We build research equipment to order for single customers. A university group that flies parabolic flights wants a soft, inflatable robot surface that closes round a floating person and keeps them in place.

1. It holds a clothed adult of 80 kg against a drift of 0.02 g, on a torso about 350 mm wide and 230 mm deep. The holding places cover at least 700 mm of the body's length, so that the person cannot swing round one point.
2. Weightlessness lasts about 20 s, so the full grip must come within 6 s.
3. An operator 2 m away opens and closes each holding place separately, and can stop it at any point.
4. A stop button, or a loss of power, frees the person within 3 s without help.
5. Nothing hard lies bare between the holding places. Pressure near the person never passes 1 bar, even if the control fails.
6. Laid flat, and without loose leads, it fits 2.7 m by 1.3 m of floor and stays under 200 mm high.
7. It bolts to the aircraft's 20 inch (508 mm) floor grid with four 3/8 inch or M10 bolts. The soft part can be swung up at its base end without tools and without undoing those bolts.
8. Its free end clips to a strap loop and takes a pull of 16 N.
9. The aircraft gives 115 V from a NEMA 5-15 socket, 400 W at most. There is no air supply, and gas bottles are not allowed.
10. Two people carry it on board: 25 kg at most.
11. We expect two a year. Materials, bought parts and outside work should stay below $4,000 a set, and there is no series over which to spread tooling.

## Design

**What 16 newtons ask of a soft arm**

The load is small: 80 kg × 0.02 × 9.81 = 16 N. The difficulty is that something soft has to deliver it at the end of a long lever. A torso of 350 × 230 mm is about 920 mm round, so an arm that starts under the person's spine must reach 460 mm to get to the middle of the chest. I let the long arms reach 575 mm from the centre line and the short ones 500 mm.

I compare two pairs of arms with three. With three, each arm takes 16/6, or about 2.65 N at its tip. The tightest place I find is on a long arm, 340 mm from the centre line, where the load asks for 2.65 N × 235 mm = 0.62 N m. A chamber there is 86 × 18.9 mm, and its middle lies 7.7 mm from the middle of the rubber. At 0.6 bar it gives 0.06 MPa × 1,623 mm² × 7.7 mm = 0.75 N m. With two pairs the same place would need 4 N × 235 mm = 0.94 N m, and the arm would give way. So there are three pairs, at 1,055, 1,615 and 1,898 mm from the middle of the base. They cover 843 mm of the body.

**An arm that curls and does not balloon**

A plain bladder is the simplest arm. But blown round, a bladder with the girth of that 86 × 18.9 mm chamber has a radius of about 33 mm. In a skin of 1.3 mm, 0.6 bar then gives 0.06 × 33 / 1.3 = 1.5 MPa, and this silicone (Shore A 30) already stretches by 100% at 0.6 MPa. It would swell into a balloon. I divide the long arm into 43 cross chambers and the short one into 37, at 9 mm pitch, with ribs of 4.8 mm that tie floor to roof. The underside is the 1.3 mm skin, which lengthens. The roof, 7 mm at the root and 5 mm at the tip, keeps its length, so the arm curls upward round the person.

Casting an arm in two halves would put a long glued seam under pressure. I cast it in one piece round a soluble core on a 6 mm steel bar, draw the bar out through the tip and bond in a plug. Poured silicone needs no press and no series tool, which suits two sets a year and the cost aim.

**A backbone that stays soft**

A base under the person would put hard units where they lie. I put all the machinery on a board at one end and run a flat silicone spine from it. The spine's core is 13.5 mm thick and holds six air lines of 6 × 4 mm, out of reach of hands and feet. Thin windows between core and rim save weight.

Rubber alone would fold where an arm joins it. Under each pair lies a PET stay, 290 × 60 × 4 mm, which carries the root moment across to the opposite arm. At its slots it sees 2.65 × 529 / 128 = 11 MPa, or 33 MPa with a notch factor of 3 at their corners, and PET yields at about 55 MPa. A polyester tape runs from the clamp's bolts to the carabiner at the free end. At its narrowest net section, 29 × 0.5 mm, 16 N is 1.1 MPa.

The spine's end lies between a plywood and an MDF plate. Plain plates would crush the air lines as the bolts are tightened. Aluminium sleeves and MDF spacers therefore hold a gap of 9 mm, and only a bead 0.4 mm high is squeezed. Two bought steel butt hinges join the clamp to the board and let it swing up by 95°.

**Air that lets go by itself**

With no air on board and no bottles, I need a compressor. A 12 V vehicle unit of 50 l/min costs far less than a special pump. By estimate the six arms hold 1.7 l at rest and 3.2 l round a person, so a full grip takes 3.2 × 1.6 − 1.7 = 3.4 l of free air, or 4.1 s at the rated flow.

Valves that close without current would save power but would trap the person when it fails. All seven are normally open: six for the arms and one that dumps the manifold. Current holds the grip, and the stop button cuts that current, so the arms empty. To hold an arm at any curl, its valve shuts. To ease it, its valve and the dump valve open.

A sensor stops the compressor at 0.6 bar. If that fails, a safety valve opens at 0.7 bar and passes 80 l/min, more than the compressor gives. But a shut valve cuts its arm off from that one. Held at 0.6 bar, the arm would reach 1 bar once a fifth of its volume is squeezed out, since 1.6 / 0.8 = 2.0 bar absolute, or once the cabin loses 0.4 bar. So a tee between each valve and its arm carries a relief valve of 0.7 bar, at the price of more joints that can leak. The manifold is milled from 6061 bar, since six outlets, two end ports and a sensor in one block leave fewer joints to leak. Check valve and trap sit in printed clips.

**Power, leads and the board**

The compressor has its own 12 V, 30 A supply, limited to 22 A, and a 15 A fuse. A second supply of 6 A feeds valves and logic, so the motor's start does not disturb them. A bought controller reads a wired gamepad and works the valves through a relay bank. Each arm valve has its own white lead and black return. The air tubes cross the hinge in slack loops and push onto barbs at the clamp's notch.

The board is 5 mm aluminium, 600 × 610 mm, which takes the 508 mm bolt square with a margin for washers. Ten cut-outs under the larger units take off about 0.65 kg.

**Putting it together**

With the board on edge, manifold, supplies, stop button and fuse holder are screwed on from below. Each valve, with its tee and relief valve on, slides onto its tube before it is screwed down. Then come circuit boards, compressor, trap and hinges. The soft body is made apart: spine cast round lines, stays and tape, webs and arms bonded on. Ten bolts close the clamp. For service the whole soft body comes off with those bolts and six tubes. A single leaking arm has to be cut off and a new one bonded on, which is the price of having no screws there.

**Check against the brief**

1. Hold: to be tested. The 0.75 N m is for an arm blocked flat, and bending the rubber uses part of the pressure. I estimate 20 N on the stated torso, but only 12 N on a round body of 350 mm. A floor 0.1 mm too thick brings the 20 down to about 16, and a stiffer rubber lowers it further, below the 16 N needed. Before casting, the floor needs a tolerance well under 0.1 mm and the rubber an upper limit of stiffness, or the chambers must be made wider. Length covered: met, 843 mm against 700 mm.
2. Full grip in 6 s: to be tested; 4 to 5 s estimated.
3. Control: met in the hardware, with the controller's software still to be written. Each arm has its own valve, and the gamepad hangs on a 3 m extension, which is taken out of its strap for use. Let go, it would float off and drop on someone when weight returns, so it comes with a wrist cord, which isn't drawn. For stowage it presses onto a hook-and-loop pad on the board. A floor bolt lies beneath it, whose M10 head and washer stand 6.4 + 2 = 8.4 mm high, so a rest under the pad lifts the gamepad by 12 mm.
4. Release in 3 s: to be tested; about 2 s estimated.
5. Soft surface: met, with stays and lines buried. Pressure: met in the supply, 0.7 bar at the safety valve against 1 bar. A held arm has its own relief valve, also 0.7 bar. By estimate its line passes 0.35 l/s to that valve when the arm is at 0.9 bar, so a long arm, whose share of the 3.2 l is about 0.58 l, can be squeezed flat in 0.58 / 0.35 = 1.7 s without passing 0.9 bar: met by calculation for that. A quicker squeeze is to be tested, and if it passes 1 bar, the line needs a wider bore or the relief valve a place at the arm. A loss of cabin pressure stays open: the relief flow has to be worked out for the fastest loss that the aircraft's operator names, and until then the stop button must still be pressed.
6. Room: met, 2,385 × 1,150 mm with the USB plug and 175 mm high at the compressor, within 2,700 × 1,300 × 200 mm.
7. Floor bolts: met, 14 mm holes on 508 mm. Swinging up: met by the hinges, though only a hand holds it there; whether the air tubes kink at 95° is to be tested.
8. Tether: to be tested at the cable tie. The tape sees only 1.1 MPa at its narrowest, but 16 / (2 × 1.2 × 0.5) = 13 MPa where the tie's two edges bear on its slots.
9. Power: met by calculation while running, (240 + 12 × 3.4) / 0.85 = 330 W, or 354 W with the USB adaptor loaded. Without a limit the short peak as the motor starts would be too high, since its supply alone can give 360 W, and (360 + 12 × 3.4) / 0.85 = 472 W. That supply is therefore set to 22 A at its trimmer. A 20 A fuse would carry that for hours, so the fuse is one of 15 A; by estimate the compressor draws 12 A at 0.6 bar. With the USB adaptor's 20 W the peak is then (22 × 12 + 12 × 3.4 + 20) / 0.85 = 382 W, so near 400 W that it is to be measured, and the trimmer turned down if it is higher; whether the motor still starts briskly and the fuse holds is to be tested.
10. Mass: to be weighed. My first estimate is 18 kg; adding up the pieces gives nearer 21 kg. Both are below 25 kg.
11. Cost: not costed; the set has to be priced against the $4,000 before release. Poured silicone, the vehicle compressor, sheet-cut clamp plates and printed clips serve it.

Three cautions remain. I expect the chambers to balloon from about 0.96 bar, close above the 0.9 bar proof pressure, so each arm is proof-tested slowly from zero. A floor 0.1 mm too thin would bring that to about 0.96 × 1.2 / 1.3 = 0.89 bar, so its tolerance must guard against this too. On the ground an arm's own weight takes much of its moment, so a ground test understates the grip. Emergency-landing loads are not worked out here and must be settled with the aircraft's operator.

design.py (build123d, millimetres) builds the pieces and their assembly, and ends with product, the parts list, where each made piece names the folder of its shop programs. Its other words: bodies: what moves as one, the first standing still; joins: how the copies of a body hold; joints: a tree, each at 0 in the pose drawn; holds_by: the pair that keeps a setting, or hand, or load; cables: drawn only; order: each copy with the way it comes from, and how far; show: about six seconds of the product at work; tube: a soft hose that may be pinched shut; flexes: a piece that bends as the hinge; in_place: wound, tied or threaded where it sits; yearly: how many are made in a year; spec: the ratings, loads, sizes and flows of such a product; drives: what moves each axis; tools: tool points with their payload. Part 1 of 3:

FILE: design.py
"""Pneumatic soft surface robot: six silicone arms on a spine, clamped to a board that carries air supply and control."""

import math
from collections import namedtuple

from build123d import *


# ---------------------------------------------------------------- base board
BOARD_L, BOARD_W = 600, 610
BOARD_T = 5
FLOOR_PITCH, FLOOR_HOLE = 508, 14  # the aircraft's 20 inch floor grid, for 3/8 inch or M10 bolts with washers
SPARE_HOLE = 6
SPARE_HOLES = [(52, 42), (52, -46), (99, 42), (99, -46), *[(x, 205) for x in (97, 110, 123, 212, 228)]]
# Cut-outs under the larger units: x, y, length, width
CUTOUTS = [(-67, 238, 128, 104), (-110, 113, 58, 88), (-135, -2, 56, 80), (-68, -2, 46, 80), (-19, -2, 20, 72), (-62, -157, 214, 68), (-243, 113, 30, 54),
           (-232, -1, 36, 44), (-237, -72, 46, 40), (164, 210, 24, 50)]
CUTOUT_R = 8
M3_CLEAR, M4_CLEAR, M5_CLEAR = 3.2, 4.5, 5.5
M4_SINK, M5_SINK = 9.2, 11.2  # ISO 10642 heads
M4_DEPTH = 9  # tapped feet of the bought units

# ---------------------------------------------------------------- hinges and clamp
HINGE_X, HINGE_Z, HINGE_Y = 306.5, 6, 63
HINGE_L, LEAF_W, LEAF_T = 114, 46.5, 3  # 4.5 inch butt hinge
KNUCKLE_D, KNUCKLES, PIN_D, HINGE_PLAY = 12, 5, 6, 0.2
LEAF_HOLES = [(23.5, -44), (38.5, -15.5), (38.5, 15.5), (23.5, 44)]
HINGE_LIFT = 95
CLAMP_X0, CLAMP_X1, CLAMP_HALF = 313, 405, 131
CLAMP_SIDE = [(354, CLAMP_HALF), (372, 111), (CLAMP_X1, 94)]
NOTCH_X, NOTCH_HALF = 353, 40
UNDER_T, UNDER_X1 = 3, 395  # lower clamp plate
CLAMP_GAP, CLAMP_T = 9, 6
UNDER_Z = LEAF_T
TONGUE_Z = UNDER_Z + UNDER_T
CLAMP_Z = TONGUE_Z + CLAMP_GAP
PLATE_TOP = CLAMP_Z + CLAMP_T
BOLT_X = 375
CLAMP_BOLTS = [(BOLT_X, s * y) for s in (1, -1) for y in (51, 86)]
INNER_LEAF_HOLES = [(HINGE_X - x, s * HINGE_Y + y) for s in (1, -1) for x, y in LEAF_HOLES]
OUTER_LEAF_HOLES = [(HINGE_X + x, s * HINGE_Y + y) for s in (1, -1) for x, y in LEAF_HOLES]
HINGE_BOLTS = [p for p in OUTER_LEAF_HOLES if abs(p[1]) > NOTCH_HALF]
SPACER_HOLE = 6.5
SLEEVE_D, SLEEVE_HOLE, SLEEVE_EDGE, FLANGE_D = 8, 8.3, 0.3, 15  # takes the bolt's whole force through both plates
PAD_X, PAD_L, PAD_W, PAD_R, PAD_T = 380, 49, 40, 16, 6

# ---------------------------------------------------------------- spine
SPINE_END, SEAM_X = 2078, 1222
WEB_T, LEDGE_Z, SEAT_Z, RIM_Z, CORE_Z = 1.5, 4, 5.5, 6, CLAMP_Z  # levels above the floor
TONGUE_HALF, BEAD_W, BEAD_H = 97, 10, 0.4  # the clamp squeezes the bead flat
WEB_X0 = UNDER_X1 + 1
SHORT_X, LONG_X = 1055, (1615, 1898)
BAY_X = sum(LONG_X) / 2
# The edge, from the clamp to the end: curves, with straight lines between them.
SPINE_EDGE = [
    [(378, TONGUE_HALF), (405, 88), (438, 76), (464, 68), (491, 62), (520, 59), (570, 58)],
    [(810, 58), (860, 62), (887, 67), (913, 76), (939, 89), (958, 104), (969, 118)],
    [(984, 156)], [(1126, 156)],
    [(1141, 118), (1146, 105), (1155, 93), (1181, 76), (1232, 65), (1309, 75), (1397, 99), (1441, 112), (1474, 125), (1496, 139), (1516, 158), (1532, 176)],
    [(BAY_X + x, y) for x, y in ((-58, 176), (-49, 161), (-38, 149), (-21, 139), (0, 135), (21, 139), (38, 149), (49, 161), (58, 176))],
    [(1980, 176)],
    [(1993, 133), (1999, 119), (2011, 101), (2025, 84), (2040, 72), (2058, 62), (SPINE_END, 57)],
]
# The thick core: x, half width of its flat top, half width where it has sunk to the rim.
CORE_ROWS = [(CLAMP_X1 - 2, 42, 45), (820, 42, 45), (930, 44, 56), (985, 50, 90), (1092, 50, 90), (1115, 44, 60), (1160, 33, 48), (1300, 33, 48), (1450, 33, 60),
    (1555, 56, 100), (SPINE_END, 56, 100)]
WINDOWS = [
    [[(CLAMP_X1, 41)], [(935, 40), (964, 43), (977, 56), (970, 70), (952, 74), (913, 62), (870, 52), (824, 48), (760, 47)], [(560, 47), (480, 49), (CLAMP_X1, 57)]],
    [[(1490, 29), (1522, 36), (1538, 56), (1526, 80), (1484, 96), (1418, 84), (1352, 68), (1286, 56), (1222, 52), (1165, 58), (1121, 66), (1104, 60), (1099, 48),
        (1107, 35), (1128, 31)]],
    [[(1768, 23), (1800, 32), (1814, 55), (1800, 80), (1760, 92), (1720, 82), (1690, 58), (1677, 36), (1681, 26), (1694, 23)]],
    [[(2012, 41), (2024, 47), (2019, 68), (2008, 88), (1992, 100), (1968, 87), (1955, 64), (1964, 46), (1982, 41)]],
]
LEDGES = [
    [[(1496, 33), (1534, 36), (1552, 58), (1538, 88), (1488, 107), (1418, 93), (1352, 74), (1290, 53)]],
    [[(1776, 27), (1814, 32), (1834, 57), (1812, 88), (1762, 102), (1720, 90), (1696, 58)]],
]
BAY_LEDGE = (165, 50, 42)  # middle and half axes of the thin lip between the long arms
LINE_D, LINE_BORE, LINE_Z, LINE_BEND = 6, 4, 10.5, 18  # potted air lines
SADDLE_D, SADDLE_Z, SADDLE_PITCH, SADDLE_STAGGER = 7, 9, 210, 12  # pegs of the mould that carry each line
CHANNEL_W, CHANNEL_END = (48, 32, 32, 32), 2030  # in the underside, from stay to stay
FLUTE_X, FLUTE_Y, FLUTE_W, FLUTE_Z = (460, 1010), 33, 8, 12  # beside the neck's channel
WEB_VENT, WEB_VENTS = 2, [(700, FLUTE_Y), (700, -FLUTE_Y), (1150, 0), (BAY_X, 0), (1980, 0)]  # let the channels follow the cabin's pressure
TAPE_HALF, TAPE_NECK, TAPE_HEAD, TAPE_T = 18, 26, 64, 0.5
STAY_L, STAY_W, STAY_R, STAY_T = 290, 60, 10, SEAT_Z - WEB_T  # takes the moment of one arm's root to the opposite one
POST_W, POST_END = 12, 72  # a post of the mould at each arm's nose holds the line's end, and the stay by its slot
UNION_BARB, UNION_D, UNION_STEM, UNION_BORE, COLLAR_D, COLLAR_L = 8, 4.8, 4.2, 3, 7, 2
TIE_X, TIE_W, TIE_T, TIE_HALF, TIE_TAIL = 2050, 4.8, 1.2, 4.5, 112
TIE_SLOT = (6, 3)
CLIP_D, GATE_D, CLIP_BEND = 8, 5, 10
CLIP_PATH = [(19, 22), (17, 0), (-18, 0), (-18, 71), (4, 71), (9, 56)]

# ---------------------------------------------------------------- arms
# Platinum-cure silicone, Shore A 30, with 0.6 MPa at 100% stretch.
# Thick, close ribs tie floor to roof, so that the air lengthens the floor, and up to the arm's proof pressure does not balloon it.
# nose: y and half width of the root's point; seat: y where the spine ends under it; side: half width and y along the edge;
# centre: y and z of the point that the tip swings about.
Arm = namedtuple("Arm", "nose seat tip side pad chambers curl centre")
LONG = Arm(nose=(52, 21), seat=176, tip=575, chambers=43, curl=180, centre=(310, 90),
           side=[(89, 114), (98, 133), (93, 154), (85, 176), (74, 205), (65, 236), (53, 285), (45, 340), (37, 410), (29, 492), (22, 569)],
           pad=[(15, 91), (38, 91), (85, 128), (66, 172), (15, 172)])
SHORT = Arm(nose=(46, 14), seat=156, tip=500, chambers=37, curl=150, centre=(270, 78),
            side=[(81, 101), (89, 119), (85, 135), (78, 152), (67, 178), (58, 205), (46, 257), (36, 330), (28, 415), (20, 494)],
            pad=[(15, 83), (35, 83), (77, 117), (62, 152), (15, 152)])
NOSE_R, TIP_R = 22, 5
NOSE_T, ROOT_T, TIP_T = 20, 28, 24
FLOOR_T = 1.3  # the skin that stretches
ROOF_ROOT, ROOF_TIP = 7, 5  # the thick wall that keeps its length
SIDE_WALL, CHAMBER_PITCH, RIB, FIRST_CHAMBER = 2, 9, 4.8, 3
CUSHION_R, CUSHION_H, CUSHION_EDGE = 12, 5, 4  # height
CELL_W, CELL_X, CELL_WALL, CELL_VENT = 13, 13, 3, 2  # airy cells in the underside of the shield, open to the cabin
INLET_D, PASSAGE_D, PLUG_L = 4, 6, 10  # the core's steel bar leaves the passage, and is drawn out through the tip
AIR_BAR, MOST_BAR, CLOSE_S = 0.6, 0.7, 4  # where the sensor stops the compressor, where the safety valve opens; seconds to close
MANIFOLD_BAR = 2  # its proof pressure
TETHER_N, HOLD_KG = 16, 0.27  # a person of 80 kg at 0.02 g, and one arm's share of that
# Each pair: its name, place, kind of arm, and how far its lines lie from the middle of the spine.
PAIRS = [("short", SHORT_X, SHORT, 20), ("middle", LONG_X[0], LONG, 12), ("end", LONG_X[1], LONG, 4)]

# ---------------------------------------------------------------- air supply
PORT_H = 18  # all ports above the board
PORT_Z = BOARD_T + PORT_H
G18, G14 = (9.73, 0.907), (13.16, 1.337)  # ISO 228 G1/8 and G1/4: diameter and pitch
M5 = (5, 0.8)
TUBE_D, TUBE_BORE = 6, 4
MANIFOLD_X, MANIFOLD_L, MANIFOLD_W, MANIFOLD_H = 77, 215, 22, 30
MANIFOLD_CORNER, MANIFOLD_EDGE, GALLERY_D = 2, 1, 9.5
END_THREAD, END_DRILL, G14_DRILL = 10, 14, 11.8
MANIFOLD_FEET, MANIFOLD_TAP = (-75, 0, 75), 8
PORT_YS = (90, 60, 30, -30, -60, -90)
FEED_Y = PORT_YS[-1]
SENSOR_Y, SENSOR_D, SENSOR_L, SENSOR_STUD = -9, 9, 16, 4
SENSOR_SOCKET, SENSOR_PLUG_L = (6, 5), 8  # diameter and depth; a flat keys it
FITTING_L, FITTING_STUD, FITTING_GRIP = 17, 5.5, 12
TEE_L, TEE_W, TEE_TOP, TEE_BRANCH, TEE_WAY = 20, 14, 13, 8.5, 5.7  # the branch clears the valve's coil, and its way meets the bore before the tube's stop
VALVE_X, DUMP_AT = 174, (76, 217)
VALVE_L, VALVE_W, VALVE_H, ORIFICE = 28, 24, 28, 4
VALVE_FEET, VALVE_SINK = [(-9.5, 8), (9.5, -8)], (6, 3)  # screws from above, under the coil
COIL_X, COIL_W, COIL_H = (-23, 13), 26, 30
TAB, TAB_Y, VALVE_PLUG = (10, 6.3, 0.8), 5, (16, 19, 10)  # two 6.3 blades stand in a T, so that the plug fits one way
CONTACT_GRIP = 0.04  # how far a socket's springs give
CAP_D, CAP_H, CAP_SIDES, STEM_D, STEM_THREAD = 23, 10, 8, 8, 7
PUMP_AT = (26, -157)
MOUNT_D, MOUNT_H, MOUNT_TAP, MOUNT_STUD = 15, 15, 6, 5
PUMP_FEET, FOOT_W, FOOT_T = [(x, y) for x in (-170, -62) for y in (-47, 47)], 16, 3  # on both sides of the centre of mass
MOTOR_D, MOTOR_X, MOTOR_H = 80, (-199, -40), 46
CRANKCASE_D, CRANKCASE_X, HEAD_W, HEAD_H = 86, 44, 82, 146  # heights
OUTLET_X, OUTLET_H, NUT_L, FILTER_D, FILTER_L = -115, 136, 26, 36, 21
OUTLET_D, OUTLET_FINS, FIN_PITCH, OUTLET_RIB, HEAD_LUG = 36, 13, 5.5, 20, (18, 4)
MOTOR_TIES, DIODE_X, DIODE_SIZE, DIODE_ANGLE = (-183, -121, -99), -170, (34, 14, 9), 45
END_PLATE, CAST_WALL, JACKET_D, JACKET_Z = 12, 3, 51, (90, 126)
TUBE_X = (MOTOR_X[0] + END_PLATE, MOTOR_X[1] - END_PLATE)
SMALL_BEARING, MAIN_BEARING = (8, 22, 7), (12, 28, 8)  # 608 and 6001
REAR_SEAT = TUBE_X[0] - SMALL_BEARING[2]
MAGNET_D, MAGNET_ARC, STACK_X, STACK_L, ARMATURE_SLOTS = (54, 74), 110, -146, 50, 12
COMMUTATOR_D, COMMUTATOR_L = 24, 18
PUMP_BORE, CRANK_R, CRANK_X, CRANK_WEIGHT = 45, 10, (-20, -5), 28  # 32 cm3 a turn
CROWN_Z, VALVE_PLATE, REED_X = JACKET_Z[1] - 2 * CRANK_R - 1, 4, 12
HOSE_D, HOSE_BORE, HOSE_GRIP, FERRULE_D = 13, 7, 12, 16
HOSE_PATH = [(-222, -150, 146), (-254, -126, 106), (-232, -102, 66), (-170, -92, 40)]  # heights
CLIP_SEAT, CLIP_WALL, CLIP_W, CLIP_L, CLIP_SCREW = 20, 3, 10, 35, 13.5
CLIP_GAP, CLIP_TOP = 1, 25.5  # the screws draw the saddle across the gap, onto the pipe
CHECK_X, CHECK_CLIP = (-68, 22), -14
TRAP_Y, TRAP_X, TRAP_CLIPS, TRAP_BORE = -265, (-66, 67), (-46, 49), 14
TRAP_IN, TRAP_OUT, TRAP_SPIGOT = 30, 63, 24  # push-in ports
DRAIN_AT, DRAIN_D, DRAIN_BARB = (69, 8), 5, 12  # barb for a hose 8 x 5

# ---------------------------------------------------------------- electrics
Supply = namedtuple("Supply", "at length width height ledge ways feet")
PUMP_SUPPLY = Supply((-67, 240), 215, 115, 50, 18, 9, [(x, y) for x in (-75, 75) for y in (-25, 25)])
LOGIC_SUPPLY = Supply((-110, 113), 129, 98, 38, 14, 7, [(x, y) for x in (-40, 40) for y in (-25, 25)])
CASE_T, WAY_PITCH, TERMINAL_H, COVER_T = 1, 9.5, 24, 1
TRIMMER_Y, TRIMMER, LAMP_D = 49, (7, 7, 6), 3
FAN_AT, FAN_RINGS, FAN_SCREW = (59, 22), (27, 18), 26
VENT_X, VENT_YS, VENT_PITCH, VENT = -63, (25, -22), 7, (24, 3)
PERFORATION, PERFORATION_PITCH = 4.2, 6
STOP_AT, STOP_W, STOP_H, STOP_FEET = (-243, 113), 70, 60, [(-24, 0), (24, 0)]
STOP_HOLE, STOP_TRAVEL, MUSHROOM_D, MUSHROOM_H, STOP_NECK = 22, 4, 40, 14, 10  # 22 mm panel button
STOP_ENTRIES = [((-STOP_W / 2, 0, 20), (-1, 0, 0)), ((-7, -STOP_W / 2, 20), (0, -1, 0)), ((STOP_W / 2, 18, 20), (1, 0, 0))]  # 12 V in, 12 V out; mains
ENTRY_D, ENTRY_DEPTH, GROMMET_BORE = 16, 8, 9
PCB_T, STANDOFF_H = 1.6, 10
PCB_Z = BOARD_T + STANDOFF_H
Pcb = namedtuple("Pcb", "at length width holes")
RELAY_BANK = Pcb((-87, -2), 178, 92, [(x, y) for x in (-85, 85) for y in (-42, 42)] + [(-12, 0), (50, 0)])
CONTROLLER = Pcb((-237, -1), 68.6, 53.3, [(-20.3, -24.1), (-19, 24.1), (31.7, -19), (31.7, 8.9)])  # Arduino Uno outline and holes
INTERFACE = Pcb((-237, -72), 69, 53, [(x, y) for x in (-30, 30) for y in (-22, 22)])
PUMP_RELAY = Pcb((-233, -189), 48, 32, [(x, y) for x in (-20.5, 20.5) for y in (-12.5, 12.5)])
PCBS = (RELAY_BANK, CONTROLLER, INTERFACE, PUMP_RELAY)
RELAY_PITCH, RELAY_X0, RELAY_Y, CLAMPS_Y, RELAYS = 16.4, -42, 21, 39, 8  # on the relay bank
BANK_INLET, BANK_HEADER, BANK_RETURNS = (-81, 24), (-82, -10), (-63, -29)
INTERFACE_INLET, INTERFACE_HEADER, INTERFACE_LINK, INTERFACE_PUMP, INTERFACE_SENSOR = (-28, -8), (28.5, 0), (0, 22), (0, -22), (13, -22)
HEADER_AT, HEADER_SIZE, HEADER_WAYS, PIN_PITCH = (8, 24), (38, 2.5, 8.5), 14, 2.54  # on the controller
SIGNAL_KEY, POWER_KEY, PIN_PLUG_H = 1, 3, 10  # the way of each header that is pegged, and has no pin in its plug
FUSE_AT, FUSE_SIZE, FUSE_FEET, FUSE_STUD = (-226, -135), (62, 26, 16), [(-12, 0), (12, 0)], 24
ADAPTOR_AT, ADAPTOR_SIZE, ADAPTOR_SCREWS = (164, 210), (74, 62, 30), [(-19, 2), (19, 2)]
PLUG_AT, PLUG_SIZE = (-238, 222), (40, 30, 22)
CORD_D, GRIP_AT, GRIP_SIZE, GRIP_SCREW = 7, (-222, 164), (16, 26, 5.5), 8.5  # each half of the mains cord's anchorage
GRIP_TEETH, GRIP_PITCH, GRIP_BITE = 3, 5, 0.8
EARTH_AT, LUG_D, LUG_T, LUG_BARREL, SERRATED_T = (-189, 168), 8, 1, (4.5, 7, 15), 0.5  # the board's own earth; barrel: diameter, from, to
USB_SHELL = (10, 12, 4.5)  # USB type A
USB_ROOM = (10, 12.1, 4.46)  # between the springs of a socket
GAMEPAD_AT = (240, -227)
REST_AT, REST_SIZE, LOOP_T = (254, -213), (40, 40, 9), 3  # lifts the gamepad clear of the floor bolt's head
GAMEPAD_HALF = [(49, 0), (50, 24), (45, 45), (30, 59), (5, 69), (-25, 76), (-45, 76), (-56, 65), (-50, 52), (-32, 42), (-22, 26), (-20, 0)]
GAMEPAD_ROWS = [(0, 8), (7, 2), (17, 0), (28, 2), (35, 8)]  # height, and how far the shell is drawn in
COIL_AT, COIL_HALF, COIL_TURNS = (-87, -272), (70, 50), 4
STRAP_X, STRAP_Y, STRAP_W, STRAP_T, STRAP_HUMP = (-199, -100), -259, 25, 1.5, (-182, -148, 12)

UP = (Align.CENTER, Align.CENTER, Align.MIN)
DOWN = (Align.CENTER, Align.CENTER, Align.MAX)
SUB = Mode.SUBTRACT


def spread(at, points):
    return [(at[0] + x, at[1] + y) for x, y in points]


VALVE_SCREWS = [*[p for y in PORT_YS for p in spread((VALVE_X, y), VALVE_FEET)], *spread(DUMP_AT, [(-y, x) for x, y in VALVE_FEET])]
CLIP_SPOTS = [(CHECK_CLIP, FEED_Y), *[(x, TRAP_Y) for x in TRAP_CLIPS]]
UNDER_FEET = [spread((MANIFOLD_X, 0), [(0, y) for y in MANIFOLD_FEET]), spread(PUMP_SUPPLY.at, PUMP_SUPPLY.feet), spread(LOGIC_SUPPLY.at, LOGIC_SUPPLY.feet),
              spread(STOP_AT, STOP_FEET), spread(FUSE_AT, FUSE_FEET)]
UNDER_SCREWS = [p for feet in UNDER_FEET for p in feet]  # countersunk in the underside
STANDOFFS = [p for pcb in PCBS for p in spread(pcb.at, pcb.holes)]
FLOOR_HOLES = [(x * FLOOR_PITCH / 2, y * FLOOR_PITCH / 2) for x in (-1, 1) for y in (-1, 1)]
MOUNT_SPOTS = spread(PUMP_AT, PUMP_FEET)
CLIP_SCREWS = [(x, y + s * CLIP_SCREW) for x, y in CLIP_SPOTS for s in (1, -1)]
CORD_SCREWS = spread(GRIP_AT, [(0, GRIP_SCREW), (0, -GRIP_SCREW)])
TAPPED = {3: STANDOFFS + spread(ADAPTOR_AT, ADAPTOR_SCREWS) + VALVE_SCREWS + CLIP_SCREWS, 4: [*CORD_SCREWS, EARTH_AT], 5: INNER_LEAF_HOLES + MOUNT_SPOTS}
STAY_XS = [x for _, x, _, _ in PAIRS]
SADDLES = [(peg, s * y) for _, x, _, y in PAIRS for s in (1, -1)
           for peg in range(x - STAY_W // 2 - SADDLE_D - SADDLE_STAGGER * (s < 0), FLUTE_X[0], -SADDLE_PITCH) if all(abs(peg - stay) > STAY_W / 2 for stay in STAY_XS)]


# ---------------------------------------------------------------- sketches
def outline(runs, plane=Plane.XY):
    """A face bounded by smooth curves through each run of points, with straight lines from run to run."""
    with BuildSketch(plane) as sketch:
        with BuildLine():
            for run, following in zip(runs, runs[1:] + runs[:1]):
                if len(run) > 1:
                    Spline(*run)
                Line(run[-1], following[0])
        make_face()
    return sketch.sketch


def profile(points, plane=Plane.XY, radius=0):
    with BuildSketch(plane) as sketch:
        Polygon(*points, align=None)
        if radius:
            fillet(sketch.vertices(), radius)
    return sketch.sketch


def flipped(runs):
    return [[(x, -y) for x, y in run[::-1]] for run in runs[::-1]]


def spine_plan():
    half = [[(NOTCH_X, TONGUE_HALF)], *SPINE_EDGE]
    return outline(half + flipped(half))


def clamp_plan(end):
    with BuildSketch() as sketch:
        half = [(CLAMP_X0, CLAMP_HALF), *CLAMP_SIDE]
        Polygon(*[(x, -y) for x, y in half], *half[::-1], align=None)
        fillet(sketch.vertices().filter_by_position(Axis.X, CLAMP_SIDE[1][0] - 1, CLAMP_SIDE[1][0] + 1), 40)
        fillet([v for v in sketch.vertices() if abs(v.Y) == CLAMP_HALF or v.X == CLAMP_X1], 8)
        with Locations((end, 0)):
            Rectangle(CLAMP_X1, 3 * CLAMP_HALF, align=(Align.MIN, Align.CENTER), mode=SUB)
    return sketch.sketch


def arm_plan(arm):
    y, half = arm.nose
    last = arm.side[-1]
    with BuildSketch() as sketch:
        with BuildLine():
            nose = FilletPolyline((0, y), (half, y), arm.side[0], radius=NOSE_R)
            side = Spline(*arm.side, tangents=(nose % 1, (Vector(last) - Vector(arm.side[-2])).normalized()), tangent_scalars=(1, 1))
            corner = TangentArc(last, (last[0] - TIP_R - 1, arm.tip), tangent=side % 1)
            Line(corner @ 1, (0, arm.tip))
            mirror(about=Plane.YZ)
        make_face()
    return sketch.sketch


# ---------------------------------------------------------------- soft body
def above_shield(arm, rise):
    """All that lies over the sloping top of an arm's shield, from rise above it."""
    low, high = (arm.nose[0], NOSE_T + rise), (arm.seat, ROOT_T + rise)
    with BuildPart() as part:
        extrude(profile([low, high, (high[0], 2 * ROOT_T), (low[0], 2 * ROOT_T)], Plane.YZ), arm.seat, both=True)
    return part.part


def cushion(arm, inset=0):
    """One pad on an arm's shield; with an inset, the room under its skin."""
    with BuildPart() as part:
        with BuildSketch(Plane.XY.offset(SEAT_Z)) as plan:
            Polygon(*arm.pad, align=None)
            if inset:
                offset(amount=-inset, kind=Kind.INTERSECTION)
            fillet(plan.vertices(), CUSHION_R - inset)
        extrude(amount=ROOT_T + CUSHION_H, dir=(0, 0, 1))
        add(above_shield(arm, CUSHION_H - inset), mode=SUB)
        fillet(part.faces().sort_by(Axis.Z)[-1].edges(), CUSHION_EDGE - inset)
    return part.part


def shield_cells(arm):
    """Cells between lengthwise ribs, which keep the shield stiff and light, and the groove that vents them."""
    pitch, (wide, shoulder) = CELL_W + CELL_WALL, arm.side[1]
    start, end = arm.nose[0] + UNION_BARB, arm.seat - CELL_WALL
    inside = [(x - 2 * CELL_WALL, min(y, end)) for x, y in arm.side[:4]]
    with BuildPart() as cells:
        extrude(profile([(0, start), (arm.nose[1], start), *inside, (0, inside[-1][1])], Plane.XY.offset(SEAT_Z)), ROOT_T, dir=(0, 0, 1))
        add(above_shield(arm, -CELL_WALL), mode=SUB)
        add(cushion(arm, CELL_WALL))
        with BuildSketch():
            with Locations(*[(x, 0) for x in range(CELL_X, wide - pitch, pitch)]):
                Rectangle(CELL_W, arm.seat, align=(Align.CENTER, Align.MIN))
        extrude(amount=2 * ROOT_T, mode=Mode.INTERSECT)
        with Locations((CELL_X, shoulder, SEAT_Z)):
            Box(wide, CELL_VENT, CELL_VENT, align=(Align.MIN, Align.CENTER, Align.MIN))
        mirror(about=Plane.YZ)
    return cells.part


def arm_skin(arm):
    """The outside of an arm: a tapering blade, a shield that laps onto the spine, and two cushions."""
    with BuildPart() as skin:
        extrude(arm_plan(arm), ROOT_T, dir=(0, 0, 1))
        extrude(profile([(arm.seat, ROOT_T), (arm.tip, TIP_T), (arm.tip, ROOT_T)], Plane.YZ), arm.seat, both=True, mode=SUB)
        add(above_shield(arm, 0), mode=SUB)
        Box(2 * arm.seat, arm.seat, SEAT_Z, align=(Align.CENTER, Align.MIN, Align.MIN), mode=SUB)
        pad = cushion(arm)
        add([pad, pad.mirror(Plane.YZ)])
        add(shield_cells(arm), mode=SUB)
    return skin.part


def along_blade(arm, y, root, tip):
    """A size at y that changes evenly from the blade's root to its tip."""
    return root + (tip - root) * (y - arm.seat) / (arm.tip - arm.seat)


def chamber_span(arm):
    first = arm.seat + FIRST_CHAMBER
    return first, first + arm.chambers * CHAMBER_PITCH - RIB


def curl_torque(arm, bar):
    """N m of the blocked blade at the y of its centre: the air's force on a chamber's section, times its distance from the middle of the rubber."""
    y = arm.centre[0]
    (x0, y0), (x1, y1) = next((a, b) for a, b in zip(arm.side, arm.side[1:]) if b[1] >= y)
    width, depth = 2 * (x0 + (x1 - x0) * (y - y0) / (y1 - y0)), along_blade(arm, y, ROOT_T, TIP_T)
    height = depth - along_blade(arm, y, ROOF_ROOT, ROOF_TIP) - FLOOR_T
    air, air_z = (width - 2 * SIDE_WALL) * height, FLOOR_T + height / 2
    rubber_z = (width * depth * depth / 2 - air * air_z) / (width * depth - air)
    return round(bar / 10 * air * (rubber_z - air_z) / 1000, 2)


def arm_room(arm, prints=0):
    """The air inside an arm: inlet, passage and cross chambers. With prints, the core that forms it: soluble plates on a steel bar."""
    first, last = chamber_span(arm)
    inlet = arm.nose[0] + COLLAR_L + UNION_BARB
    wall = [(x - SIDE_WALL, y) for x, y in arm.side[2:]]
    roof = lambda y: (y, along_blade(arm, y, ROOT_T - ROOF_ROOT, TIP_T - ROOF_TIP))
    with BuildPart() as room:
        extrude(outline([wall, [(-x, y) for x, y in wall[::-1]]]), ROOT_T, dir=(0, 0, 1))
        extrude(profile([(first, FLOOR_T), (last, FLOOR_T), roof(last), roof(first)], Plane.YZ), arm.seat, both=True, mode=Mode.INTERSECT)
        with Locations(*[(0, first + k * CHAMBER_PITCH - RIB / 2, 0) for k in range(1, arm.chambers)]):
            Box(2 * arm.seat, RIB, ROOT_T, align=UP, mode=SUB)
        with Locations(Plane((0, inlet, LINE_Z), z_dir=(0, 1, 0))):
            Cylinder(PASSAGE_D / 2, arm.tip - inlet + prints, align=UP)
            Cylinder(INLET_D / 2, UNION_BARB, align=DOWN)
        with Locations(Plane((0, arm.nose[0] - prints, LINE_Z), z_dir=(0, 1, 0))):
            Cylinder(COLLAR_D / 2 + 0.2, COLLAR_L + prints, align=UP)
    return room.part


def make_arm(arm):
    with BuildPart() as part:
        add(arm_skin(arm))
        add(arm_room(arm), mode=SUB)
    return part.part


def make_long_arm():
    return make_arm(LONG)


def make_short_arm():
    return make_arm(SHORT)


def make_tip_plug():
    with BuildPart() as part:
        Cylinder(PASSAGE_D / 2, PLUG_L, align=UP)
    return part.part


def feed_line(pair, bore=LINE_BORE, prints=0):
    """An air line from the clamp's notch to the root of an arm, about its own middle plane."""
    _, x, arm, y = pair
    with BuildPart() as part:
        with BuildLine():
            FilletPolyline((NOTCH_X - prints, y), (x, y), (x, arm.nose[0] + prints), radius=LINE_BEND)
        with BuildSketch(Plane((NOTCH_X - prints, y, 0), z_dir=(1, 0, 0))):
            Circle(LINE_D / 2)
            if bore:
                Circle(bore / 2, mode=SUB)
        sweep()
    return part.part


def make_short_line():
    return feed_line(PAIRS[0])


def make_middle_line():
    return feed_line(PAIRS[1])


def make_end_line():
    return feed_line(PAIRS[2])


LINE_PLACES = [Pos(0, 0, LINE_Z) * Rot(turn, 0, 0) for turn in (0, 180)]
STAY_PLACES = [Pos(x, 0, WEB_T) for x in STAY_XS]


def make_spine_tape():
    """Polyester mesh that carries the pull from the carabiner to the clamp's bolts."""
    half = [(NOTCH_X, TAPE_HEAD), (UNDER_X1 - 5, TAPE_HEAD), (UNDER_X1, 2 * TAPE_HALF), (UNDER_X1 + 60, TAPE_NECK), (SHORT_X - STAY_W / 2, TAPE_NECK),
            (SHORT_X + STAY_W / 2, TAPE_HALF), (SPINE_END, TAPE_HALF)]
    with BuildPart() as part:
        with BuildSketch():
            Polygon(*[(x, -y) for x, y in half], *half[::-1], align=None)
            with Locations(*[p for p in CLAMP_BOLTS if abs(p[1]) < TAPE_HEAD]):
                Circle(SLEEVE_D / 2, mode=SUB)
            with Locations(*SADDLES):
                Circle(SADDLE_D / 2, mode=SUB)
            with Locations(*[(TIE_X, s * (TIE_HALF + TIE_SLOT[1] / 2)) for s in (1, -1)]):
                Rectangle(*TIE_SLOT, mode=SUB)
        extrude(amount=TAPE_T)
    return part.part


def make_cross_stay():
    with BuildPart() as part:
        with BuildSketch():
            RectangleRounded(STAY_W, STAY_L, STAY_R)
            with Locations(*[(0, s * (SHORT.nose[0] + POST_END) / 2) for s in (1, -1)]):
                Rectangle(POST_W, POST_END - SHORT.nose[0], mode=SUB)
        extrude(amount=STAY_T)
    return part.part


def spine_hollows():
    """What the lower mould leaves in the spine: its lands carry the tape, its pegs and posts the lines."""
    starts, ends = [WEB_X0, *[x + STAY_W / 2 for x in STAY_XS]], [*[x - STAY_W / 2 for x in STAY_XS], CHANNEL_END]
    with BuildPart() as part:
        for start, end, width in zip(starts, ends, CHANNEL_W):
            with Locations(((start + end) / 2, 0, WEB_T)):
                Box(end - start, width, TONGUE_Z - WEB_T, align=UP)
        with Locations(*[(sum(FLUTE_X) / 2, s * FLUTE_Y, WEB_T) for s in (1, -1)]):
            Box(FLUTE_X[1] - FLUTE_X[0], FLUTE_W, FLUTE_Z - WEB_T, align=UP)
        with Locations(*[(x, y, WEB_T) for x, y in SADDLES]):
            Cylinder(SADDLE_D / 2, SADDLE_Z - WEB_T, align=UP)
        for _, x, arm, _ in PAIRS:
            with Locations(*[(x, s * (arm.nose[0] + POST_END) / 2, WEB_T) for s in (1, -1)]):
                Box(POST_W, POST_END - arm.nose[0], STAY_T, align=UP)
    return part.part


def spine_skin():
    """Core, rims, windows and the seats of the arms."""
    with BuildPart() as skin:
        for x, top, foot in CORE_ROWS:
            with BuildSketch(Plane.YZ.offset(x)):
                Polygon((-foot, RIM_Z), (foot, RIM_Z), (top, CORE_Z), (-top, CORE_Z), align=None)
        loft(ruled=True)
        with Locations((WEB_X0, 0, WEB_T)):
            Box(SPINE_END - WEB_X0, 3 * LONG.seat, RIM_Z - WEB_T, align=(Align.MIN, Align.CENTER, Align.MIN))
        with Locations((NOTCH_X, 0, TONGUE_Z)):
            Box(CORE_ROWS[0][0] - NOTCH_X, 3 * TONGUE_HALF, CLAMP_GAP, align=(Align.MIN, Align.CENTER, Align.MIN))
        with Locations((BOLT_X, 0, CLAMP_Z)):
            Box(BEAD_W, 3 * TONGUE_HALF, BEAD_H, align=UP)
        extrude(spine_plan(), ROOT_T, dir=(0, 0, 1), mode=Mode.INTERSECT)
        for runs in WINDOWS:
            for side in (runs, flipped(runs)):
                extrude(outline(side), ROOT_T, dir=(0, 0, 1), mode=SUB)
        for runs in LEDGES:
            for side in (runs, flipped(runs)):
                extrude(outline(side, Plane.XY.offset(LEDGE_Z)), ROOT_T, dir=(0, 0, 1), mode=SUB)
        for _, x, arm, _ in PAIRS:
            wide, shoulder = arm.side[1]
            for turn in (0, 180):
                with BuildSketch(Plane(Pos(x, 0, SEAT_Z) * Rot(0, 0, turn))):
                    add(arm_plan(arm))
                    Polygon((-wide + 1, shoulder - 8), (wide - 1, shoulder - 8), (wide + 12, arm.seat + 1), (-wide - 12, arm.seat + 1), align=None)
                extrude(amount=ROOT_T, dir=(0, 0, 1), mode=SUB)
        with BuildSketch(Plane.XY.offset(LEDGE_Z)):
            with Locations((BAY_X, BAY_LEDGE[0]), (BAY_X, -BAY_LEDGE[0])):
                Ellipse(*BAY_LEDGE[1:])
        extrude(amount=ROOT_T, mode=SUB)
        with Locations(*CLAMP_BOLTS):
            Cylinder(SLEEVE_D / 2, ROOT_T, align=UP, mode=SUB)
        with Locations(*[(TIE_X, s * (TIE_HALF + TIE_SLOT[1] / 2)) for s in (1, -1)]):
            Box(*TIE_SLOT, ROOT_T, align=UP, mode=SUB)
        with Locations((TIE_X, 0, WEB_T)):
            Box(TIE_SLOT[0], 2 * TIE_HALF, TIE_T + 0.3, align=UP, mode=SUB)
        add(spine_hollows(), mode=SUB)
    return skin.part


def make_spine():
    """Cast round the six air lines, the tape and the three stays."""
    with BuildPart() as part:
        add(spine_skin())
        for pair in PAIRS:
            with Locations(*LINE_PLACES):
                add(feed_line(pair, bore=0, prints=1), mode=SUB)
        with Locations((0, 0, TONGUE_Z)):
            add(make_spine_tape(), mode=SUB)
        with Locations(*STAY_PLACES):
            add(make_cross_stay(), mode=SUB)
    return part.part


def web(start, end):
    """Clear sheet under the spine: it closes the windows."""
    with BuildPart() as part:
        with BuildSketch():
            add(spine_plan())
            with Locations((start, 0)):
                Rectangle(end - start, 3 * LONG.seat, align=(Align.MIN, Align.CENTER), mode=Mode.INTERSECT)
            with Locations(*[p for p in WEB_VENTS if start < p[0] < end]):
                Circle(WEB_VENT / 2, mode=SUB)
        extrude(amount=WEB_T, dir=(0, 0, 1))
    return part.part


def make_neck_web():
    return web(WEB_X0, SEAM_X)


def make_trunk_web():
    return web(SEAM_X, SPINE_END)


def turned(points):
    """A round piece from its half section: radius and height."""
    with BuildPart() as part:
        revolve(profile(points, Plane.XZ), Axis.Z)
    return part.part


def make_union():
    barb = [(UNION_BORE / 2, UNION_BARB), (LINE_BORE / 2 - 0.15, UNION_BARB), (UNION_D / 2, UNION_BARB / 2), (UNION_STEM / 2, UNION_BARB / 2), (UNION_STEM / 2, 0),
        (COLLAR_D / 2, 0)]
    return turned([(r, -z) for r, z in barb] + [(r, COLLAR_L + z) for r, z in barb[::-1]])


def make_carabiner():
    with BuildPart() as part:
        with BuildLine() as path:
            FilletPolyline(*CLIP_PATH, radius=CLIP_BEND)
        with BuildSketch(Plane(path.wire() @ 0, z_dir=path.wire() % 0)):
            Circle(CLIP_D / 2)
        sweep()
        add(gate_rod(), mode=SUB)
    return part.part


def gate_rod():
    start, end = Vector(CLIP_PATH[0]), Vector(CLIP_PATH[-1])
    with BuildPart() as part:
        with Locations(Plane((start + end) / 2, z_dir=end - start)):
            Cylinder(GATE_D / 2, (end - start).length + 4)
    return part.part


def make_carabiner_gate():
    return gate_rod()


def make_cable_tie():
    """A loop through the spine and over the carabiner, with its head and tail."""
    low, high = WEB_T + TIE_T + 0.3, CORE_Z + CLIP_D
    with BuildPart() as part:
        with BuildSketch(Plane.YZ):
            with Locations((0, (low + high) / 2)):
                RectangleRounded(2 * (TIE_HALF + TIE_T), high - low + 2 * TIE_T, TIE_T)
                Rectangle(2 * TIE_HALF, high - low, mode=SUB)
            with Locations((-TIE_HALF, CORE_Z)):
                Rectangle(6, 5, align=(Align.MAX, Align.MIN))
                Rectangle(TIE_TAIL - TIE_HALF, TIE_T, align=(Align.MAX, Align.MIN))
        extrude(amount=TIE_W / 2, both=True)
    return part.part


# ---------------------------------------------------------------- board, hinges, clamp
def board_blank():
    with BuildPart() as part:
        with BuildSketch():
            RectangleRounded(BOARD_L, BOARD_W, 2)
            with Locations(*FLOOR_HOLES):
                Circle(FLOOR_HOLE / 2, mode=SUB)
            with Locations(*SPARE_HOLES):
                Circle(SPARE_HOLE / 2, mode=SUB)
            for x, y, length, width in CUTOUTS:
                with Locations((x, y)):
                    RectangleRounded(length, width, CUTOUT_R, mode=SUB)
        extrude(amount=BOARD_T)
    return part.part


def make_base_board():
    """Its edges are broken by hand, and drawn sharp"""
    with BuildPart() as part:
        add(board_blank())
        for d, spots in TAPPED.items():
            with Locations(*spots):
                Hole(d / 2)
        with Locations(*[Pos(x, y, 0) * Rot(180, 0, 0) for x, y in UNDER_SCREWS]):
            CounterSinkHole(M4_CLEAR / 2, M4_SINK / 2, counter_sink_angle=90)
    return part.part


def leaf(way, z, knuckles):
    """One half of a hinge about its pin, which lies along y; the leaf points along x, its lower face at z."""
    pitch = HINGE_L / KNUCKLES
    along_pin = lambda ks: Locations(*[Plane((0, (k + 0.5) * pitch - HINGE_L / 2, 0), z_dir=(0, 1, 0)) for k in ks])
    with BuildPart() as part:
        with Locations((way * LEAF_W / 2, 0, z)):
            Box(LEAF_W, HINGE_L - HINGE_PLAY, LEAF_T, align=UP)
        with along_pin(set(range(KNUCKLES)) - set(knuckles)):
            Box(KNUCKLE_D + 1, KNUCKLE_D + 1, pitch + HINGE_PLAY, mode=SUB)
        with along_pin(knuckles):
            Cylinder(KNUCKLE_D / 2, pitch - HINGE_PLAY)
        with Locations(*[Pos(way * x, y, z + LEAF_T * (way < 0)) * Rot(180 * (way > 0), 0, 0) for x, y in LEAF_HOLES]):
            CounterSinkHole(M5_CLEAR / 2, M5_SINK / 2, counter_sink_angle=90)
    return part.part


def make_board_leaf():
    with BuildPart() as part:
        add(leaf(-1, BOARD_T - HINGE_Z, (0, 2, 4)))
        Cylinder(PIN_D / 2, HINGE_L - HINGE_PLAY, rotation=(90, 0, 0))
    return part.part


def make_clamp_leaf():
    with BuildPart() as part:
        add(leaf(1, -HINGE_Z, (1, 3)))
        Cylinder((PIN_D + HINGE_PLAY / 2) / 2, HINGE_L, rotation=(90, 0, 0), mode=SUB)
    return part.part


def make_upper_clamp_plate():
    with BuildPart() as part:
        with BuildSketch():
            add(clamp_plan(CLAMP_X1))
            with Locations((CLAMP_X0, 0)):
                RectangleRounded(2 * (NOTCH_X - CLAMP_X0), 2 * NOTCH_HALF, 3, mode=SUB)
            with Locations(*HINGE_BOLTS):
                Circle(M5_CLEAR / 2, mode=SUB)
            with Locations(*CLAMP_BOLTS):
                Circle(SLEEVE_HOLE / 2, mode=SUB)
        extrude(amount=CLAMP_T)
    return part.part


def make_lower_clamp_plate():
    with BuildPart() as part:
        with BuildSketch():
            add(clamp_plan(UNDER_X1))
            with Locations(*OUTER_LEAF_HOLES):
                Circle(M5_CLEAR / 2, mode=SUB)
            with Locations(*CLAMP_BOLTS):
                Circle(SLEEVE_HOLE / 2, mode=SUB)
        extrude(amount=UNDER_T)
    return part.part


def make_clamp_spacer():
    """Fills the clamp over a hinge leaf."""
    with BuildPart() as part:
        with BuildSketch():
            add(clamp_plan(NOTCH_X - 0.5))
            with Locations((CLAMP_X0, NOTCH_HALF)):
                Rectangle(CLAMP_X1, CLAMP_HALF, align=Align.MIN, mode=Mode.INTERSECT)
            with Locations(*HINGE_BOLTS):
                Circle(SPACER_HOLE / 2, mode=SUB)
        extrude(amount=CLAMP_GAP)
    return part.part


def make_clamp_sleeve():
    """Its flange carries the lower plate; the bolt's head sits in the flange, and the nut's washer on its end."""
    with BuildPart() as part:
        Cylinder(FLANGE_D / 2, UNDER_Z, align=UP)
        Cylinder(SLEEVE_D / 2, PLATE_TOP, align=UP)
        chamfer([part.edges().filter_by(GeomType.CIRCLE).sort_by(Axis.Z)[k] for k in (0, -1)], SLEEVE_EDGE)
        with Locations(Rot(180, 0, 0)):
            CounterSinkHole(M5_CLEAR / 2, M5_SINK / 2, counter_sink_angle=90)
    return part.part


def make_clamp_pad():
    with BuildPart() as part:
        with BuildSketch():
            RectangleRounded(PAD_L, PAD_W, PAD_R)
        extrude(amount=PAD_T)
        fillet(part.edges().group_by(Axis.Z)[-1], PAD_T / 2)
    return part.part


# ---------------------------------------------------------------- air supply
def facing(origin, way):
    return Plane(origin, z_dir=way).location


def hexagon(across, length, z=0):
    with BuildPart() as part:
        with BuildSketch(Plane.XY.offset(z)):
            RegularPolygon(across / 2, 6, major_radius=False)
        extrude(amount=length)
    return part.part


MANIFOLD_SIDE_PORTS = [((MANIFOLD_W / 2, y, PORT_H), (1, 0, 0)) for y in PORT_YS]
SENSOR_PORT = ((-MANIFOLD_W / 2, SENSOR_Y, PORT_H), (-1, 0, 0))
MANIFOLD_END_PORTS = [((0, s * MANIFOLD_L / 2, PORT_H), (0, s, 0)) for s in (1, -1)]


def make_manifold():
    with BuildPart() as part:
        Box(MANIFOLD_W, MANIFOLD_L, MANIFOLD_H, align=UP)
        chamfer(part.edges().filter_by(Axis.Z), MANIFOLD_CORNER)
        chamfer(part.edges().group_by(Axis.Z)[-1], MANIFOLD_EDGE)
        with Locations(*[facing(*port) for port in MANIFOLD_END_PORTS]):
            Cylinder(GALLERY_D / 2, MANIFOLD_L / 2, align=DOWN, mode=SUB)
            Cylinder(G14_DRILL / 2, END_DRILL, align=DOWN, mode=SUB)
            Cylinder(G14[0] / 2, END_THREAD, align=DOWN, mode=SUB)
        with Locations(*[facing(*port) for port in MANIFOLD_SIDE_PORTS]):
            Cylinder(G18[0] / 2, MANIFOLD_W / 2, align=DOWN, mode=SUB)
        with Locations(facing(*SENSOR_PORT)):
            Cylinder(M5[0] / 2, MANIFOLD_W / 2, align=DOWN, mode=SUB)
        with Locations(*[(0, y, 0) for y in MANIFOLD_FEET]):
            Cylinder(2, MANIFOLD_TAP, align=UP, mode=SUB)
            Cylinder(3.3 / 2, MANIFOLD_TAP + 2, align=UP, mode=SUB)
    return part.part


def fitting(thread, across):
    """Push-in fitting: its shoulder on z = 0, its stud below. The sealing ring in the shoulder is not drawn"""
    with BuildPart() as part:
        add(hexagon(across, 7))
        Cylinder(thread[0] / 2, FITTING_STUD, align=DOWN)
        Cylinder(TUBE_D / 2 + 2.5, FITTING_L - 3, align=UP)
        Cylinder(TUBE_D / 2 + 1.2, FITTING_L, align=UP)
        with Locations((0, 0, FITTING_L)):
            Cylinder(TUBE_D / 2 + 2.8, 1.5, align=DOWN)
            Cylinder(TUBE_D / 2 + 0.05, FITTING_GRIP, align=DOWN, mode=SUB)
        Hole(TUBE_BORE / 2 + 0.25)
    return part.part


def make_main_fitting():
    return fitting(G18, 13)


def make_end_fitting():
    return fitting(G14, 17)


RELIEF_PORT = ((TEE_BRANCH, 0, TEE_TOP), (0, 0, 1))


def make_relief_tee():
    """Push-in fitting along x, its shoulder on x = 0, with a branch on top for the relief valve."""
    with BuildPart() as part:
        with Locations((TEE_BRANCH, 0, -TEE_W / 2)):
            Box(2 * TEE_BRANCH, TEE_W, TEE_TOP + TEE_W / 2, align=UP)
        with Locations(facing((0, 0, 0), (1, 0, 0))):
            Cylinder(G18[0] / 2, FITTING_STUD, align=DOWN)
            Cylinder(TUBE_D / 2 + 2.8, TEE_L, align=UP)
        with Locations(facing((TEE_L, 0, 0), (1, 0, 0))):
            Cylinder(TUBE_D / 2 + 0.05, FITTING_GRIP, align=DOWN, mode=SUB)
            Cylinder(TUBE_BORE / 2 + 0.25, TEE_L + FITTING_STUD, align=DOWN, mode=SUB)
        with Locations(facing(*RELIEF_PORT)):
            Cylinder(G18[0] / 2, FITTING_STUD + 2, align=DOWN, mode=SUB)
        with Locations((TEE_WAY, 0, 0)):
            Cylinder(ORIFICE / 2, TEE_TOP - FITTING_STUD - 1, align=UP, mode=SUB)
    return part.part


def sensor_key(d):
    """The round nose of the sensor's plug, with its flat."""
    with BuildPart() as part:
        with BuildSketch():
            Circle(d / 2)
            with Locations((d / 2, 0)):
                Rectangle(2, d, mode=SUB)
        extrude(amount=-SENSOR_SOCKET[1])
    return part.part


def make_pressure_sensor():
    with BuildPart() as part:
        add(hexagon(10, 5))
        Cylinder(SENSOR_D / 2, SENSOR_L, align=UP)
        Cylinder(M5[0] / 2, SENSOR_STUD, align=DOWN)
        Cylinder(1, 2 * SENSOR_STUD, mode=SUB)
        with Locations((0, 0, SENSOR_L)):
            add(sensor_key(SENSOR_SOCKET[0] - CONTACT_GRIP), mode=SUB)
    return part.part


def make_sensor_plug():
    with BuildPart() as part:
        Cone(SENSOR_D / 2, SENSOR_D / 2 - 1.5, SENSOR_PLUG_L, align=UP)
        add(sensor_key(SENSOR_SOCKET[0]))
    return part.part


def tapped_feet(spots):
    with BuildPart() as holes:
        with Locations(*spots):
            Cylinder(2, M4_DEPTH, align=UP)
    return holes.part


VALVE_PORTS = [((s * VALVE_L / 2, 0, PORT_H), (s, 0, 0)) for s in (-1, 1)]

def make_valve_body():
    with BuildPart() as part:
        Box(VALVE_L, VALVE_W, VALVE_H, align=UP)
        chamfer(part.edges().filter_by(Axis.Z), 1.5)
        Cylinder(STEM_D / 2, VALVE_H + COIL_H + STEM_THREAD, align=UP)  # armature tube
        with Locations(*[facing(*port) for port in VALVE_PORTS]):
            Cylinder(G18[0] / 2, FITTING_STUD + 2, align=DOWN, mode=SUB)
            Cylinder(ORIFICE / 2, VALVE_L / 2, align=DOWN, mode=SUB)  # the way past the open seat is drawn straight
        with Locations(*[(x, y, VALVE_H) for x, y in VALVE_FEET]):
            CounterBoreHole(M3_CLEAR / 2, VALVE_SINK[0] / 2, VALVE_SINK[1])
    return part.part


def valve_tabs(grip=0):
    """The coil's two blades, along -x."""
    length, width, thickness = TAB
    with BuildPart() as part:
        with Locations(*[Pos(COIL_X[0], s * TAB_Y, VALVE_H + COIL_H / 2) * Rot(turn, 0, 0) for s, turn in ((1, 0), (-1, 90))]):
            Box(length, width, thickness - grip, align=(Align.MAX, Align.CENTER, Align.CENTER))
    return part.part


def make_valve_coil():
    with BuildPart() as part:
        with Locations((sum(COIL_X) / 2, 0, VALVE_H)):
            Box(COIL_X[1] - COIL_X[0], COIL_W, COIL_H, align=UP)
        fillet(part.edges().filter_by(Axis.Z).group_by(Axis.X)[-1], 9)
        fillet(part.edges().filter_by(Axis.Z).group_by(Axis.X)[0], 2)
        add(valve_tabs())
        Hole(STEM_D / 2 + 0.1)
    return part.part


def make_valve_plug():
    with BuildPart() as part:
        with Locations((COIL_X[0], 0, VALVE_H + COIL_H / 2)):
            Box(*VALVE_PLUG, align=(Align.MAX, Align.CENTER, Align.CENTER))
        fillet(part.edges().filter_by(Axis.X), 1.5)
        add(valve_tabs(CONTACT_GRIP), mode=SUB)
    return part.part


def make_valve_cap():
    """The nut that holds the coil on the armature tube."""
    with BuildPart() as part:
        with BuildSketch(Plane.XY.offset(VALVE_H + COIL_H)) as cap:
            RegularPolygon(CAP_D / 2, CAP_SIDES, major_radius=False, rotation=180 / CAP_SIDES)
            fillet(cap.vertices(), 5)
        extrude(amount=CAP_H)
        chamfer(part.edges().group_by(Axis.Z)[-1], 1)
        with Locations((0, 0, VALVE_H + COIL_H)):
            Cylinder(STEM_D / 2, STEM_THREAD + 1, align=UP, mode=SUB)
    return part.part


# The compressor's pieces share one origin: under the cylinder, level with the feet
def on_shaft(x, z=MOTOR_H):
    return facing((x, 0, z), (1, 0, 0))


def ball_bearing(size):
    bore, outside, width = size
    return turned([(bore / 2, 0), (outside / 2, 0), (outside / 2, width), (bore / 2, width)])


def end_plate(x, bearing, seat):
    """One end of the motor, with the seat of its bearing."""
    with BuildPart() as part:
        with BuildSketch(Plane.YZ.offset(x)):
            with Locations((0, MOTOR_H)):
                RectangleRounded(MOTOR_D + 2, MOTOR_D + 2, 20)
        extrude(amount=END_PLATE)
        with BuildSketch(Plane.YZ.offset(x + CAST_WALL)):
            with Locations((0, MOTOR_H)):
                Circle(MOTOR_D / 2 - CAST_WALL)
                Circle(bearing[1] / 2 + 2 * CAST_WALL, mode=SUB)
        extrude(amount=END_PLATE, mode=SUB)
        with Locations(on_shaft(seat)):
            Cylinder(bearing[1] / 2, bearing[2], align=UP, mode=SUB)
    return part.part


def make_motor_tube():
    with BuildPart() as part:
        with Locations(on_shaft(TUBE_X[0])):
            Cylinder(MOTOR_D / 2, TUBE_X[1] - TUBE_X[0], align=UP)
        for x in sorted({x for x, _ in PUMP_FEET}):
            with BuildSketch():
                with Locations((x, 0)):
                    SlotCenterToCenter(2 * PUMP_FEET[1][1], FOOT_W, rotation=90)
            extrude(amount=FOOT_T)
            with Locations((x, 0, FOOT_T)):
                Box(FOOT_W, 44, 12, align=UP)
        with Locations(on_shaft(TUBE_X[0])):
            Cylinder(MAGNET_D[1] / 2, TUBE_X[1] - TUBE_X[0], align=UP, mode=SUB)
        with Locations(*PUMP_FEET):
            Cylinder(M5_CLEAR / 2, FOOT_T, align=UP, mode=SUB)
    return part.part


def make_motor_magnet():
    with BuildPart() as part:
        revolve(profile([(d / 2, z) for d, z in ((MAGNET_D[0], 0), (MAGNET_D[1], 0), (MAGNET_D[1], STACK_L), (MAGNET_D[0], STACK_L))], Plane.XZ), Axis.Z, MAGNET_ARC)
    return part.part


def make_motor_rear_plate():
    with BuildPart() as part:
        add(end_plate(MOTOR_X[0], SMALL_BEARING, REAR_SEAT))
        with Locations(*[facing((MOTOR_X[0], y, MOTOR_H + z), (-1, 0, 0)) for y in (-29, 29) for z in (-29, 29)]):  # heads of the tie rods
            Cylinder(4, 3, align=UP)
    return part.part


def make_motor_brush():
    with BuildPart() as part:
        with Locations((0, COMMUTATOR_D / 2, 0)):
            Box(COMMUTATOR_L - 2, 16, 7, align=(Align.MIN, Align.MIN, Align.CENTER))
    return part.part


def make_motor_armature():
    """Shaft, commutator, slotted stack and its windings, and the crank with its counterweight."""
    small, shaft, stack = SMALL_BEARING[0] / 2, MAIN_BEARING[0] / 2, MAGNET_D[0] / 2 - 0.5
    rear, front = TUBE_X[0] + 2, STACK_X + STACK_L
    with BuildPart() as part:
        with Locations(on_shaft(0)):
            add(turned([(0, REAR_SEAT + 0.5), (small, REAR_SEAT + 0.5), (small, rear), (COMMUTATOR_D / 2, rear), (COMMUTATOR_D / 2, rear + COMMUTATOR_L),
                (stack - 5, STACK_X - 6), (stack - 5, STACK_X), (stack, STACK_X),
                        (stack, front), (stack - 5, front), (stack - 5, front + 8), (shaft, front + 14), (shaft, CRANK_X[1]), (0, CRANK_X[1])]))
        with Locations(on_shaft(STACK_X)):
            with PolarLocations(stack, ARMATURE_SLOTS):
                Box(6, 2.5, STACK_L, align=UP, mode=SUB)
        with BuildSketch(Plane.YZ.offset(CRANK_X[0])):
            with Locations((0, MOTOR_H)):
                Circle(CRANK_WEIGHT)
                Rectangle(2 * CRANK_WEIGHT, CRANK_WEIGHT, align=(Align.CENTER, Align.MAX), mode=SUB)
                SlotCenterToCenter(2 * CRANK_R, 20, rotation=90)
        extrude(amount=CRANK_X[1] - CRANK_X[0])
        with Locations(on_shaft(CRANK_X[1], MOTOR_H - CRANK_R)):
            Cylinder(small, SMALL_BEARING[2] / 2 + 1 - CRANK_X[1], align=UP)
    return part.part


def make_crankcase():
    with BuildPart() as part:
        with Locations(on_shaft(TUBE_X[1] + END_PLATE)):
            Cylinder(CRANKCASE_D / 2, CRANKCASE_X - TUBE_X[1] - END_PLATE, align=UP)
        fillet(part.edges().group_by(Axis.X)[-1], 10)
        add(end_plate(TUBE_X[1], MAIN_BEARING, TUBE_X[1]))
        with Locations((0, 0, MOTOR_H)):
            Cylinder(JACKET_D / 2, JACKET_Z[0] - MOTOR_H, align=UP)
            Cylinder(PUMP_BORE / 2, JACKET_Z[0] - MOTOR_H, align=UP, mode=SUB)
        with Locations(on_shaft(TUBE_X[1] + END_PLATE)):
            Cylinder(CRANKCASE_D / 2 - CAST_WALL - 1, CRANKCASE_X - TUBE_X[1] - END_PLATE - CAST_WALL - 1, align=UP, mode=SUB)
        with Locations(on_shaft(TUBE_X[1])):  # the shaft's way, and in line with it the intake
            Cylinder(MAIN_BEARING[0] / 2 + 3, CRANKCASE_X - TUBE_X[1], align=UP, mode=SUB)
    return part.part


def make_compressor_piston():
    """Piston and rod in one, at the bottom of the stroke; the air comes in through its crown."""
    pin = MOTOR_H - CRANK_R
    with BuildPart() as part:
        with BuildSketch(Plane.YZ):
            with Locations((0, pin)):
                Rectangle(12, CROWN_Z - pin, align=(Align.CENTER, Align.MIN))
                Circle(SMALL_BEARING[1] / 2 + 4)
                Circle(SMALL_BEARING[1] / 2, mode=SUB)
        extrude(amount=SMALL_BEARING[2] / 2, both=True)
        with Locations((0, 0, CROWN_Z)):
            Cylinder(PUMP_BORE / 2 - 0.5, 7, align=DOWN)
            Cylinder(PUMP_BORE / 2, 3, align=DOWN)  # sealing cup
        with Locations((-REED_X, 0, CROWN_Z)):
            Cylinder(HOSE_BORE / 2, 7, align=DOWN, mode=SUB)
    return part.part


def make_valve_reed():
    with BuildPart() as part:
        with BuildSketch():
            with Locations((-REED_X / 2, 0)):
                SlotCenterToCenter(REED_X, HOSE_BORE + 3)
        extrude(amount=0.2)
    return part.part


def make_compressor_cylinder():
    low, high = JACKET_Z
    with BuildPart() as part:
        with Locations((0, 0, low)):
            Cylinder(JACKET_D / 2, high - low, align=UP)
        with BuildSketch(*[Plane.XY.offset(z) for z in range(low, high - 3, 7)]):
            RectangleRounded(HEAD_W - 6, HEAD_W - 6, 16)
        extrude(amount=2)
        with Locations((0, 0, high)):
            Hole(PUMP_BORE / 2, high - low)
    return part.part
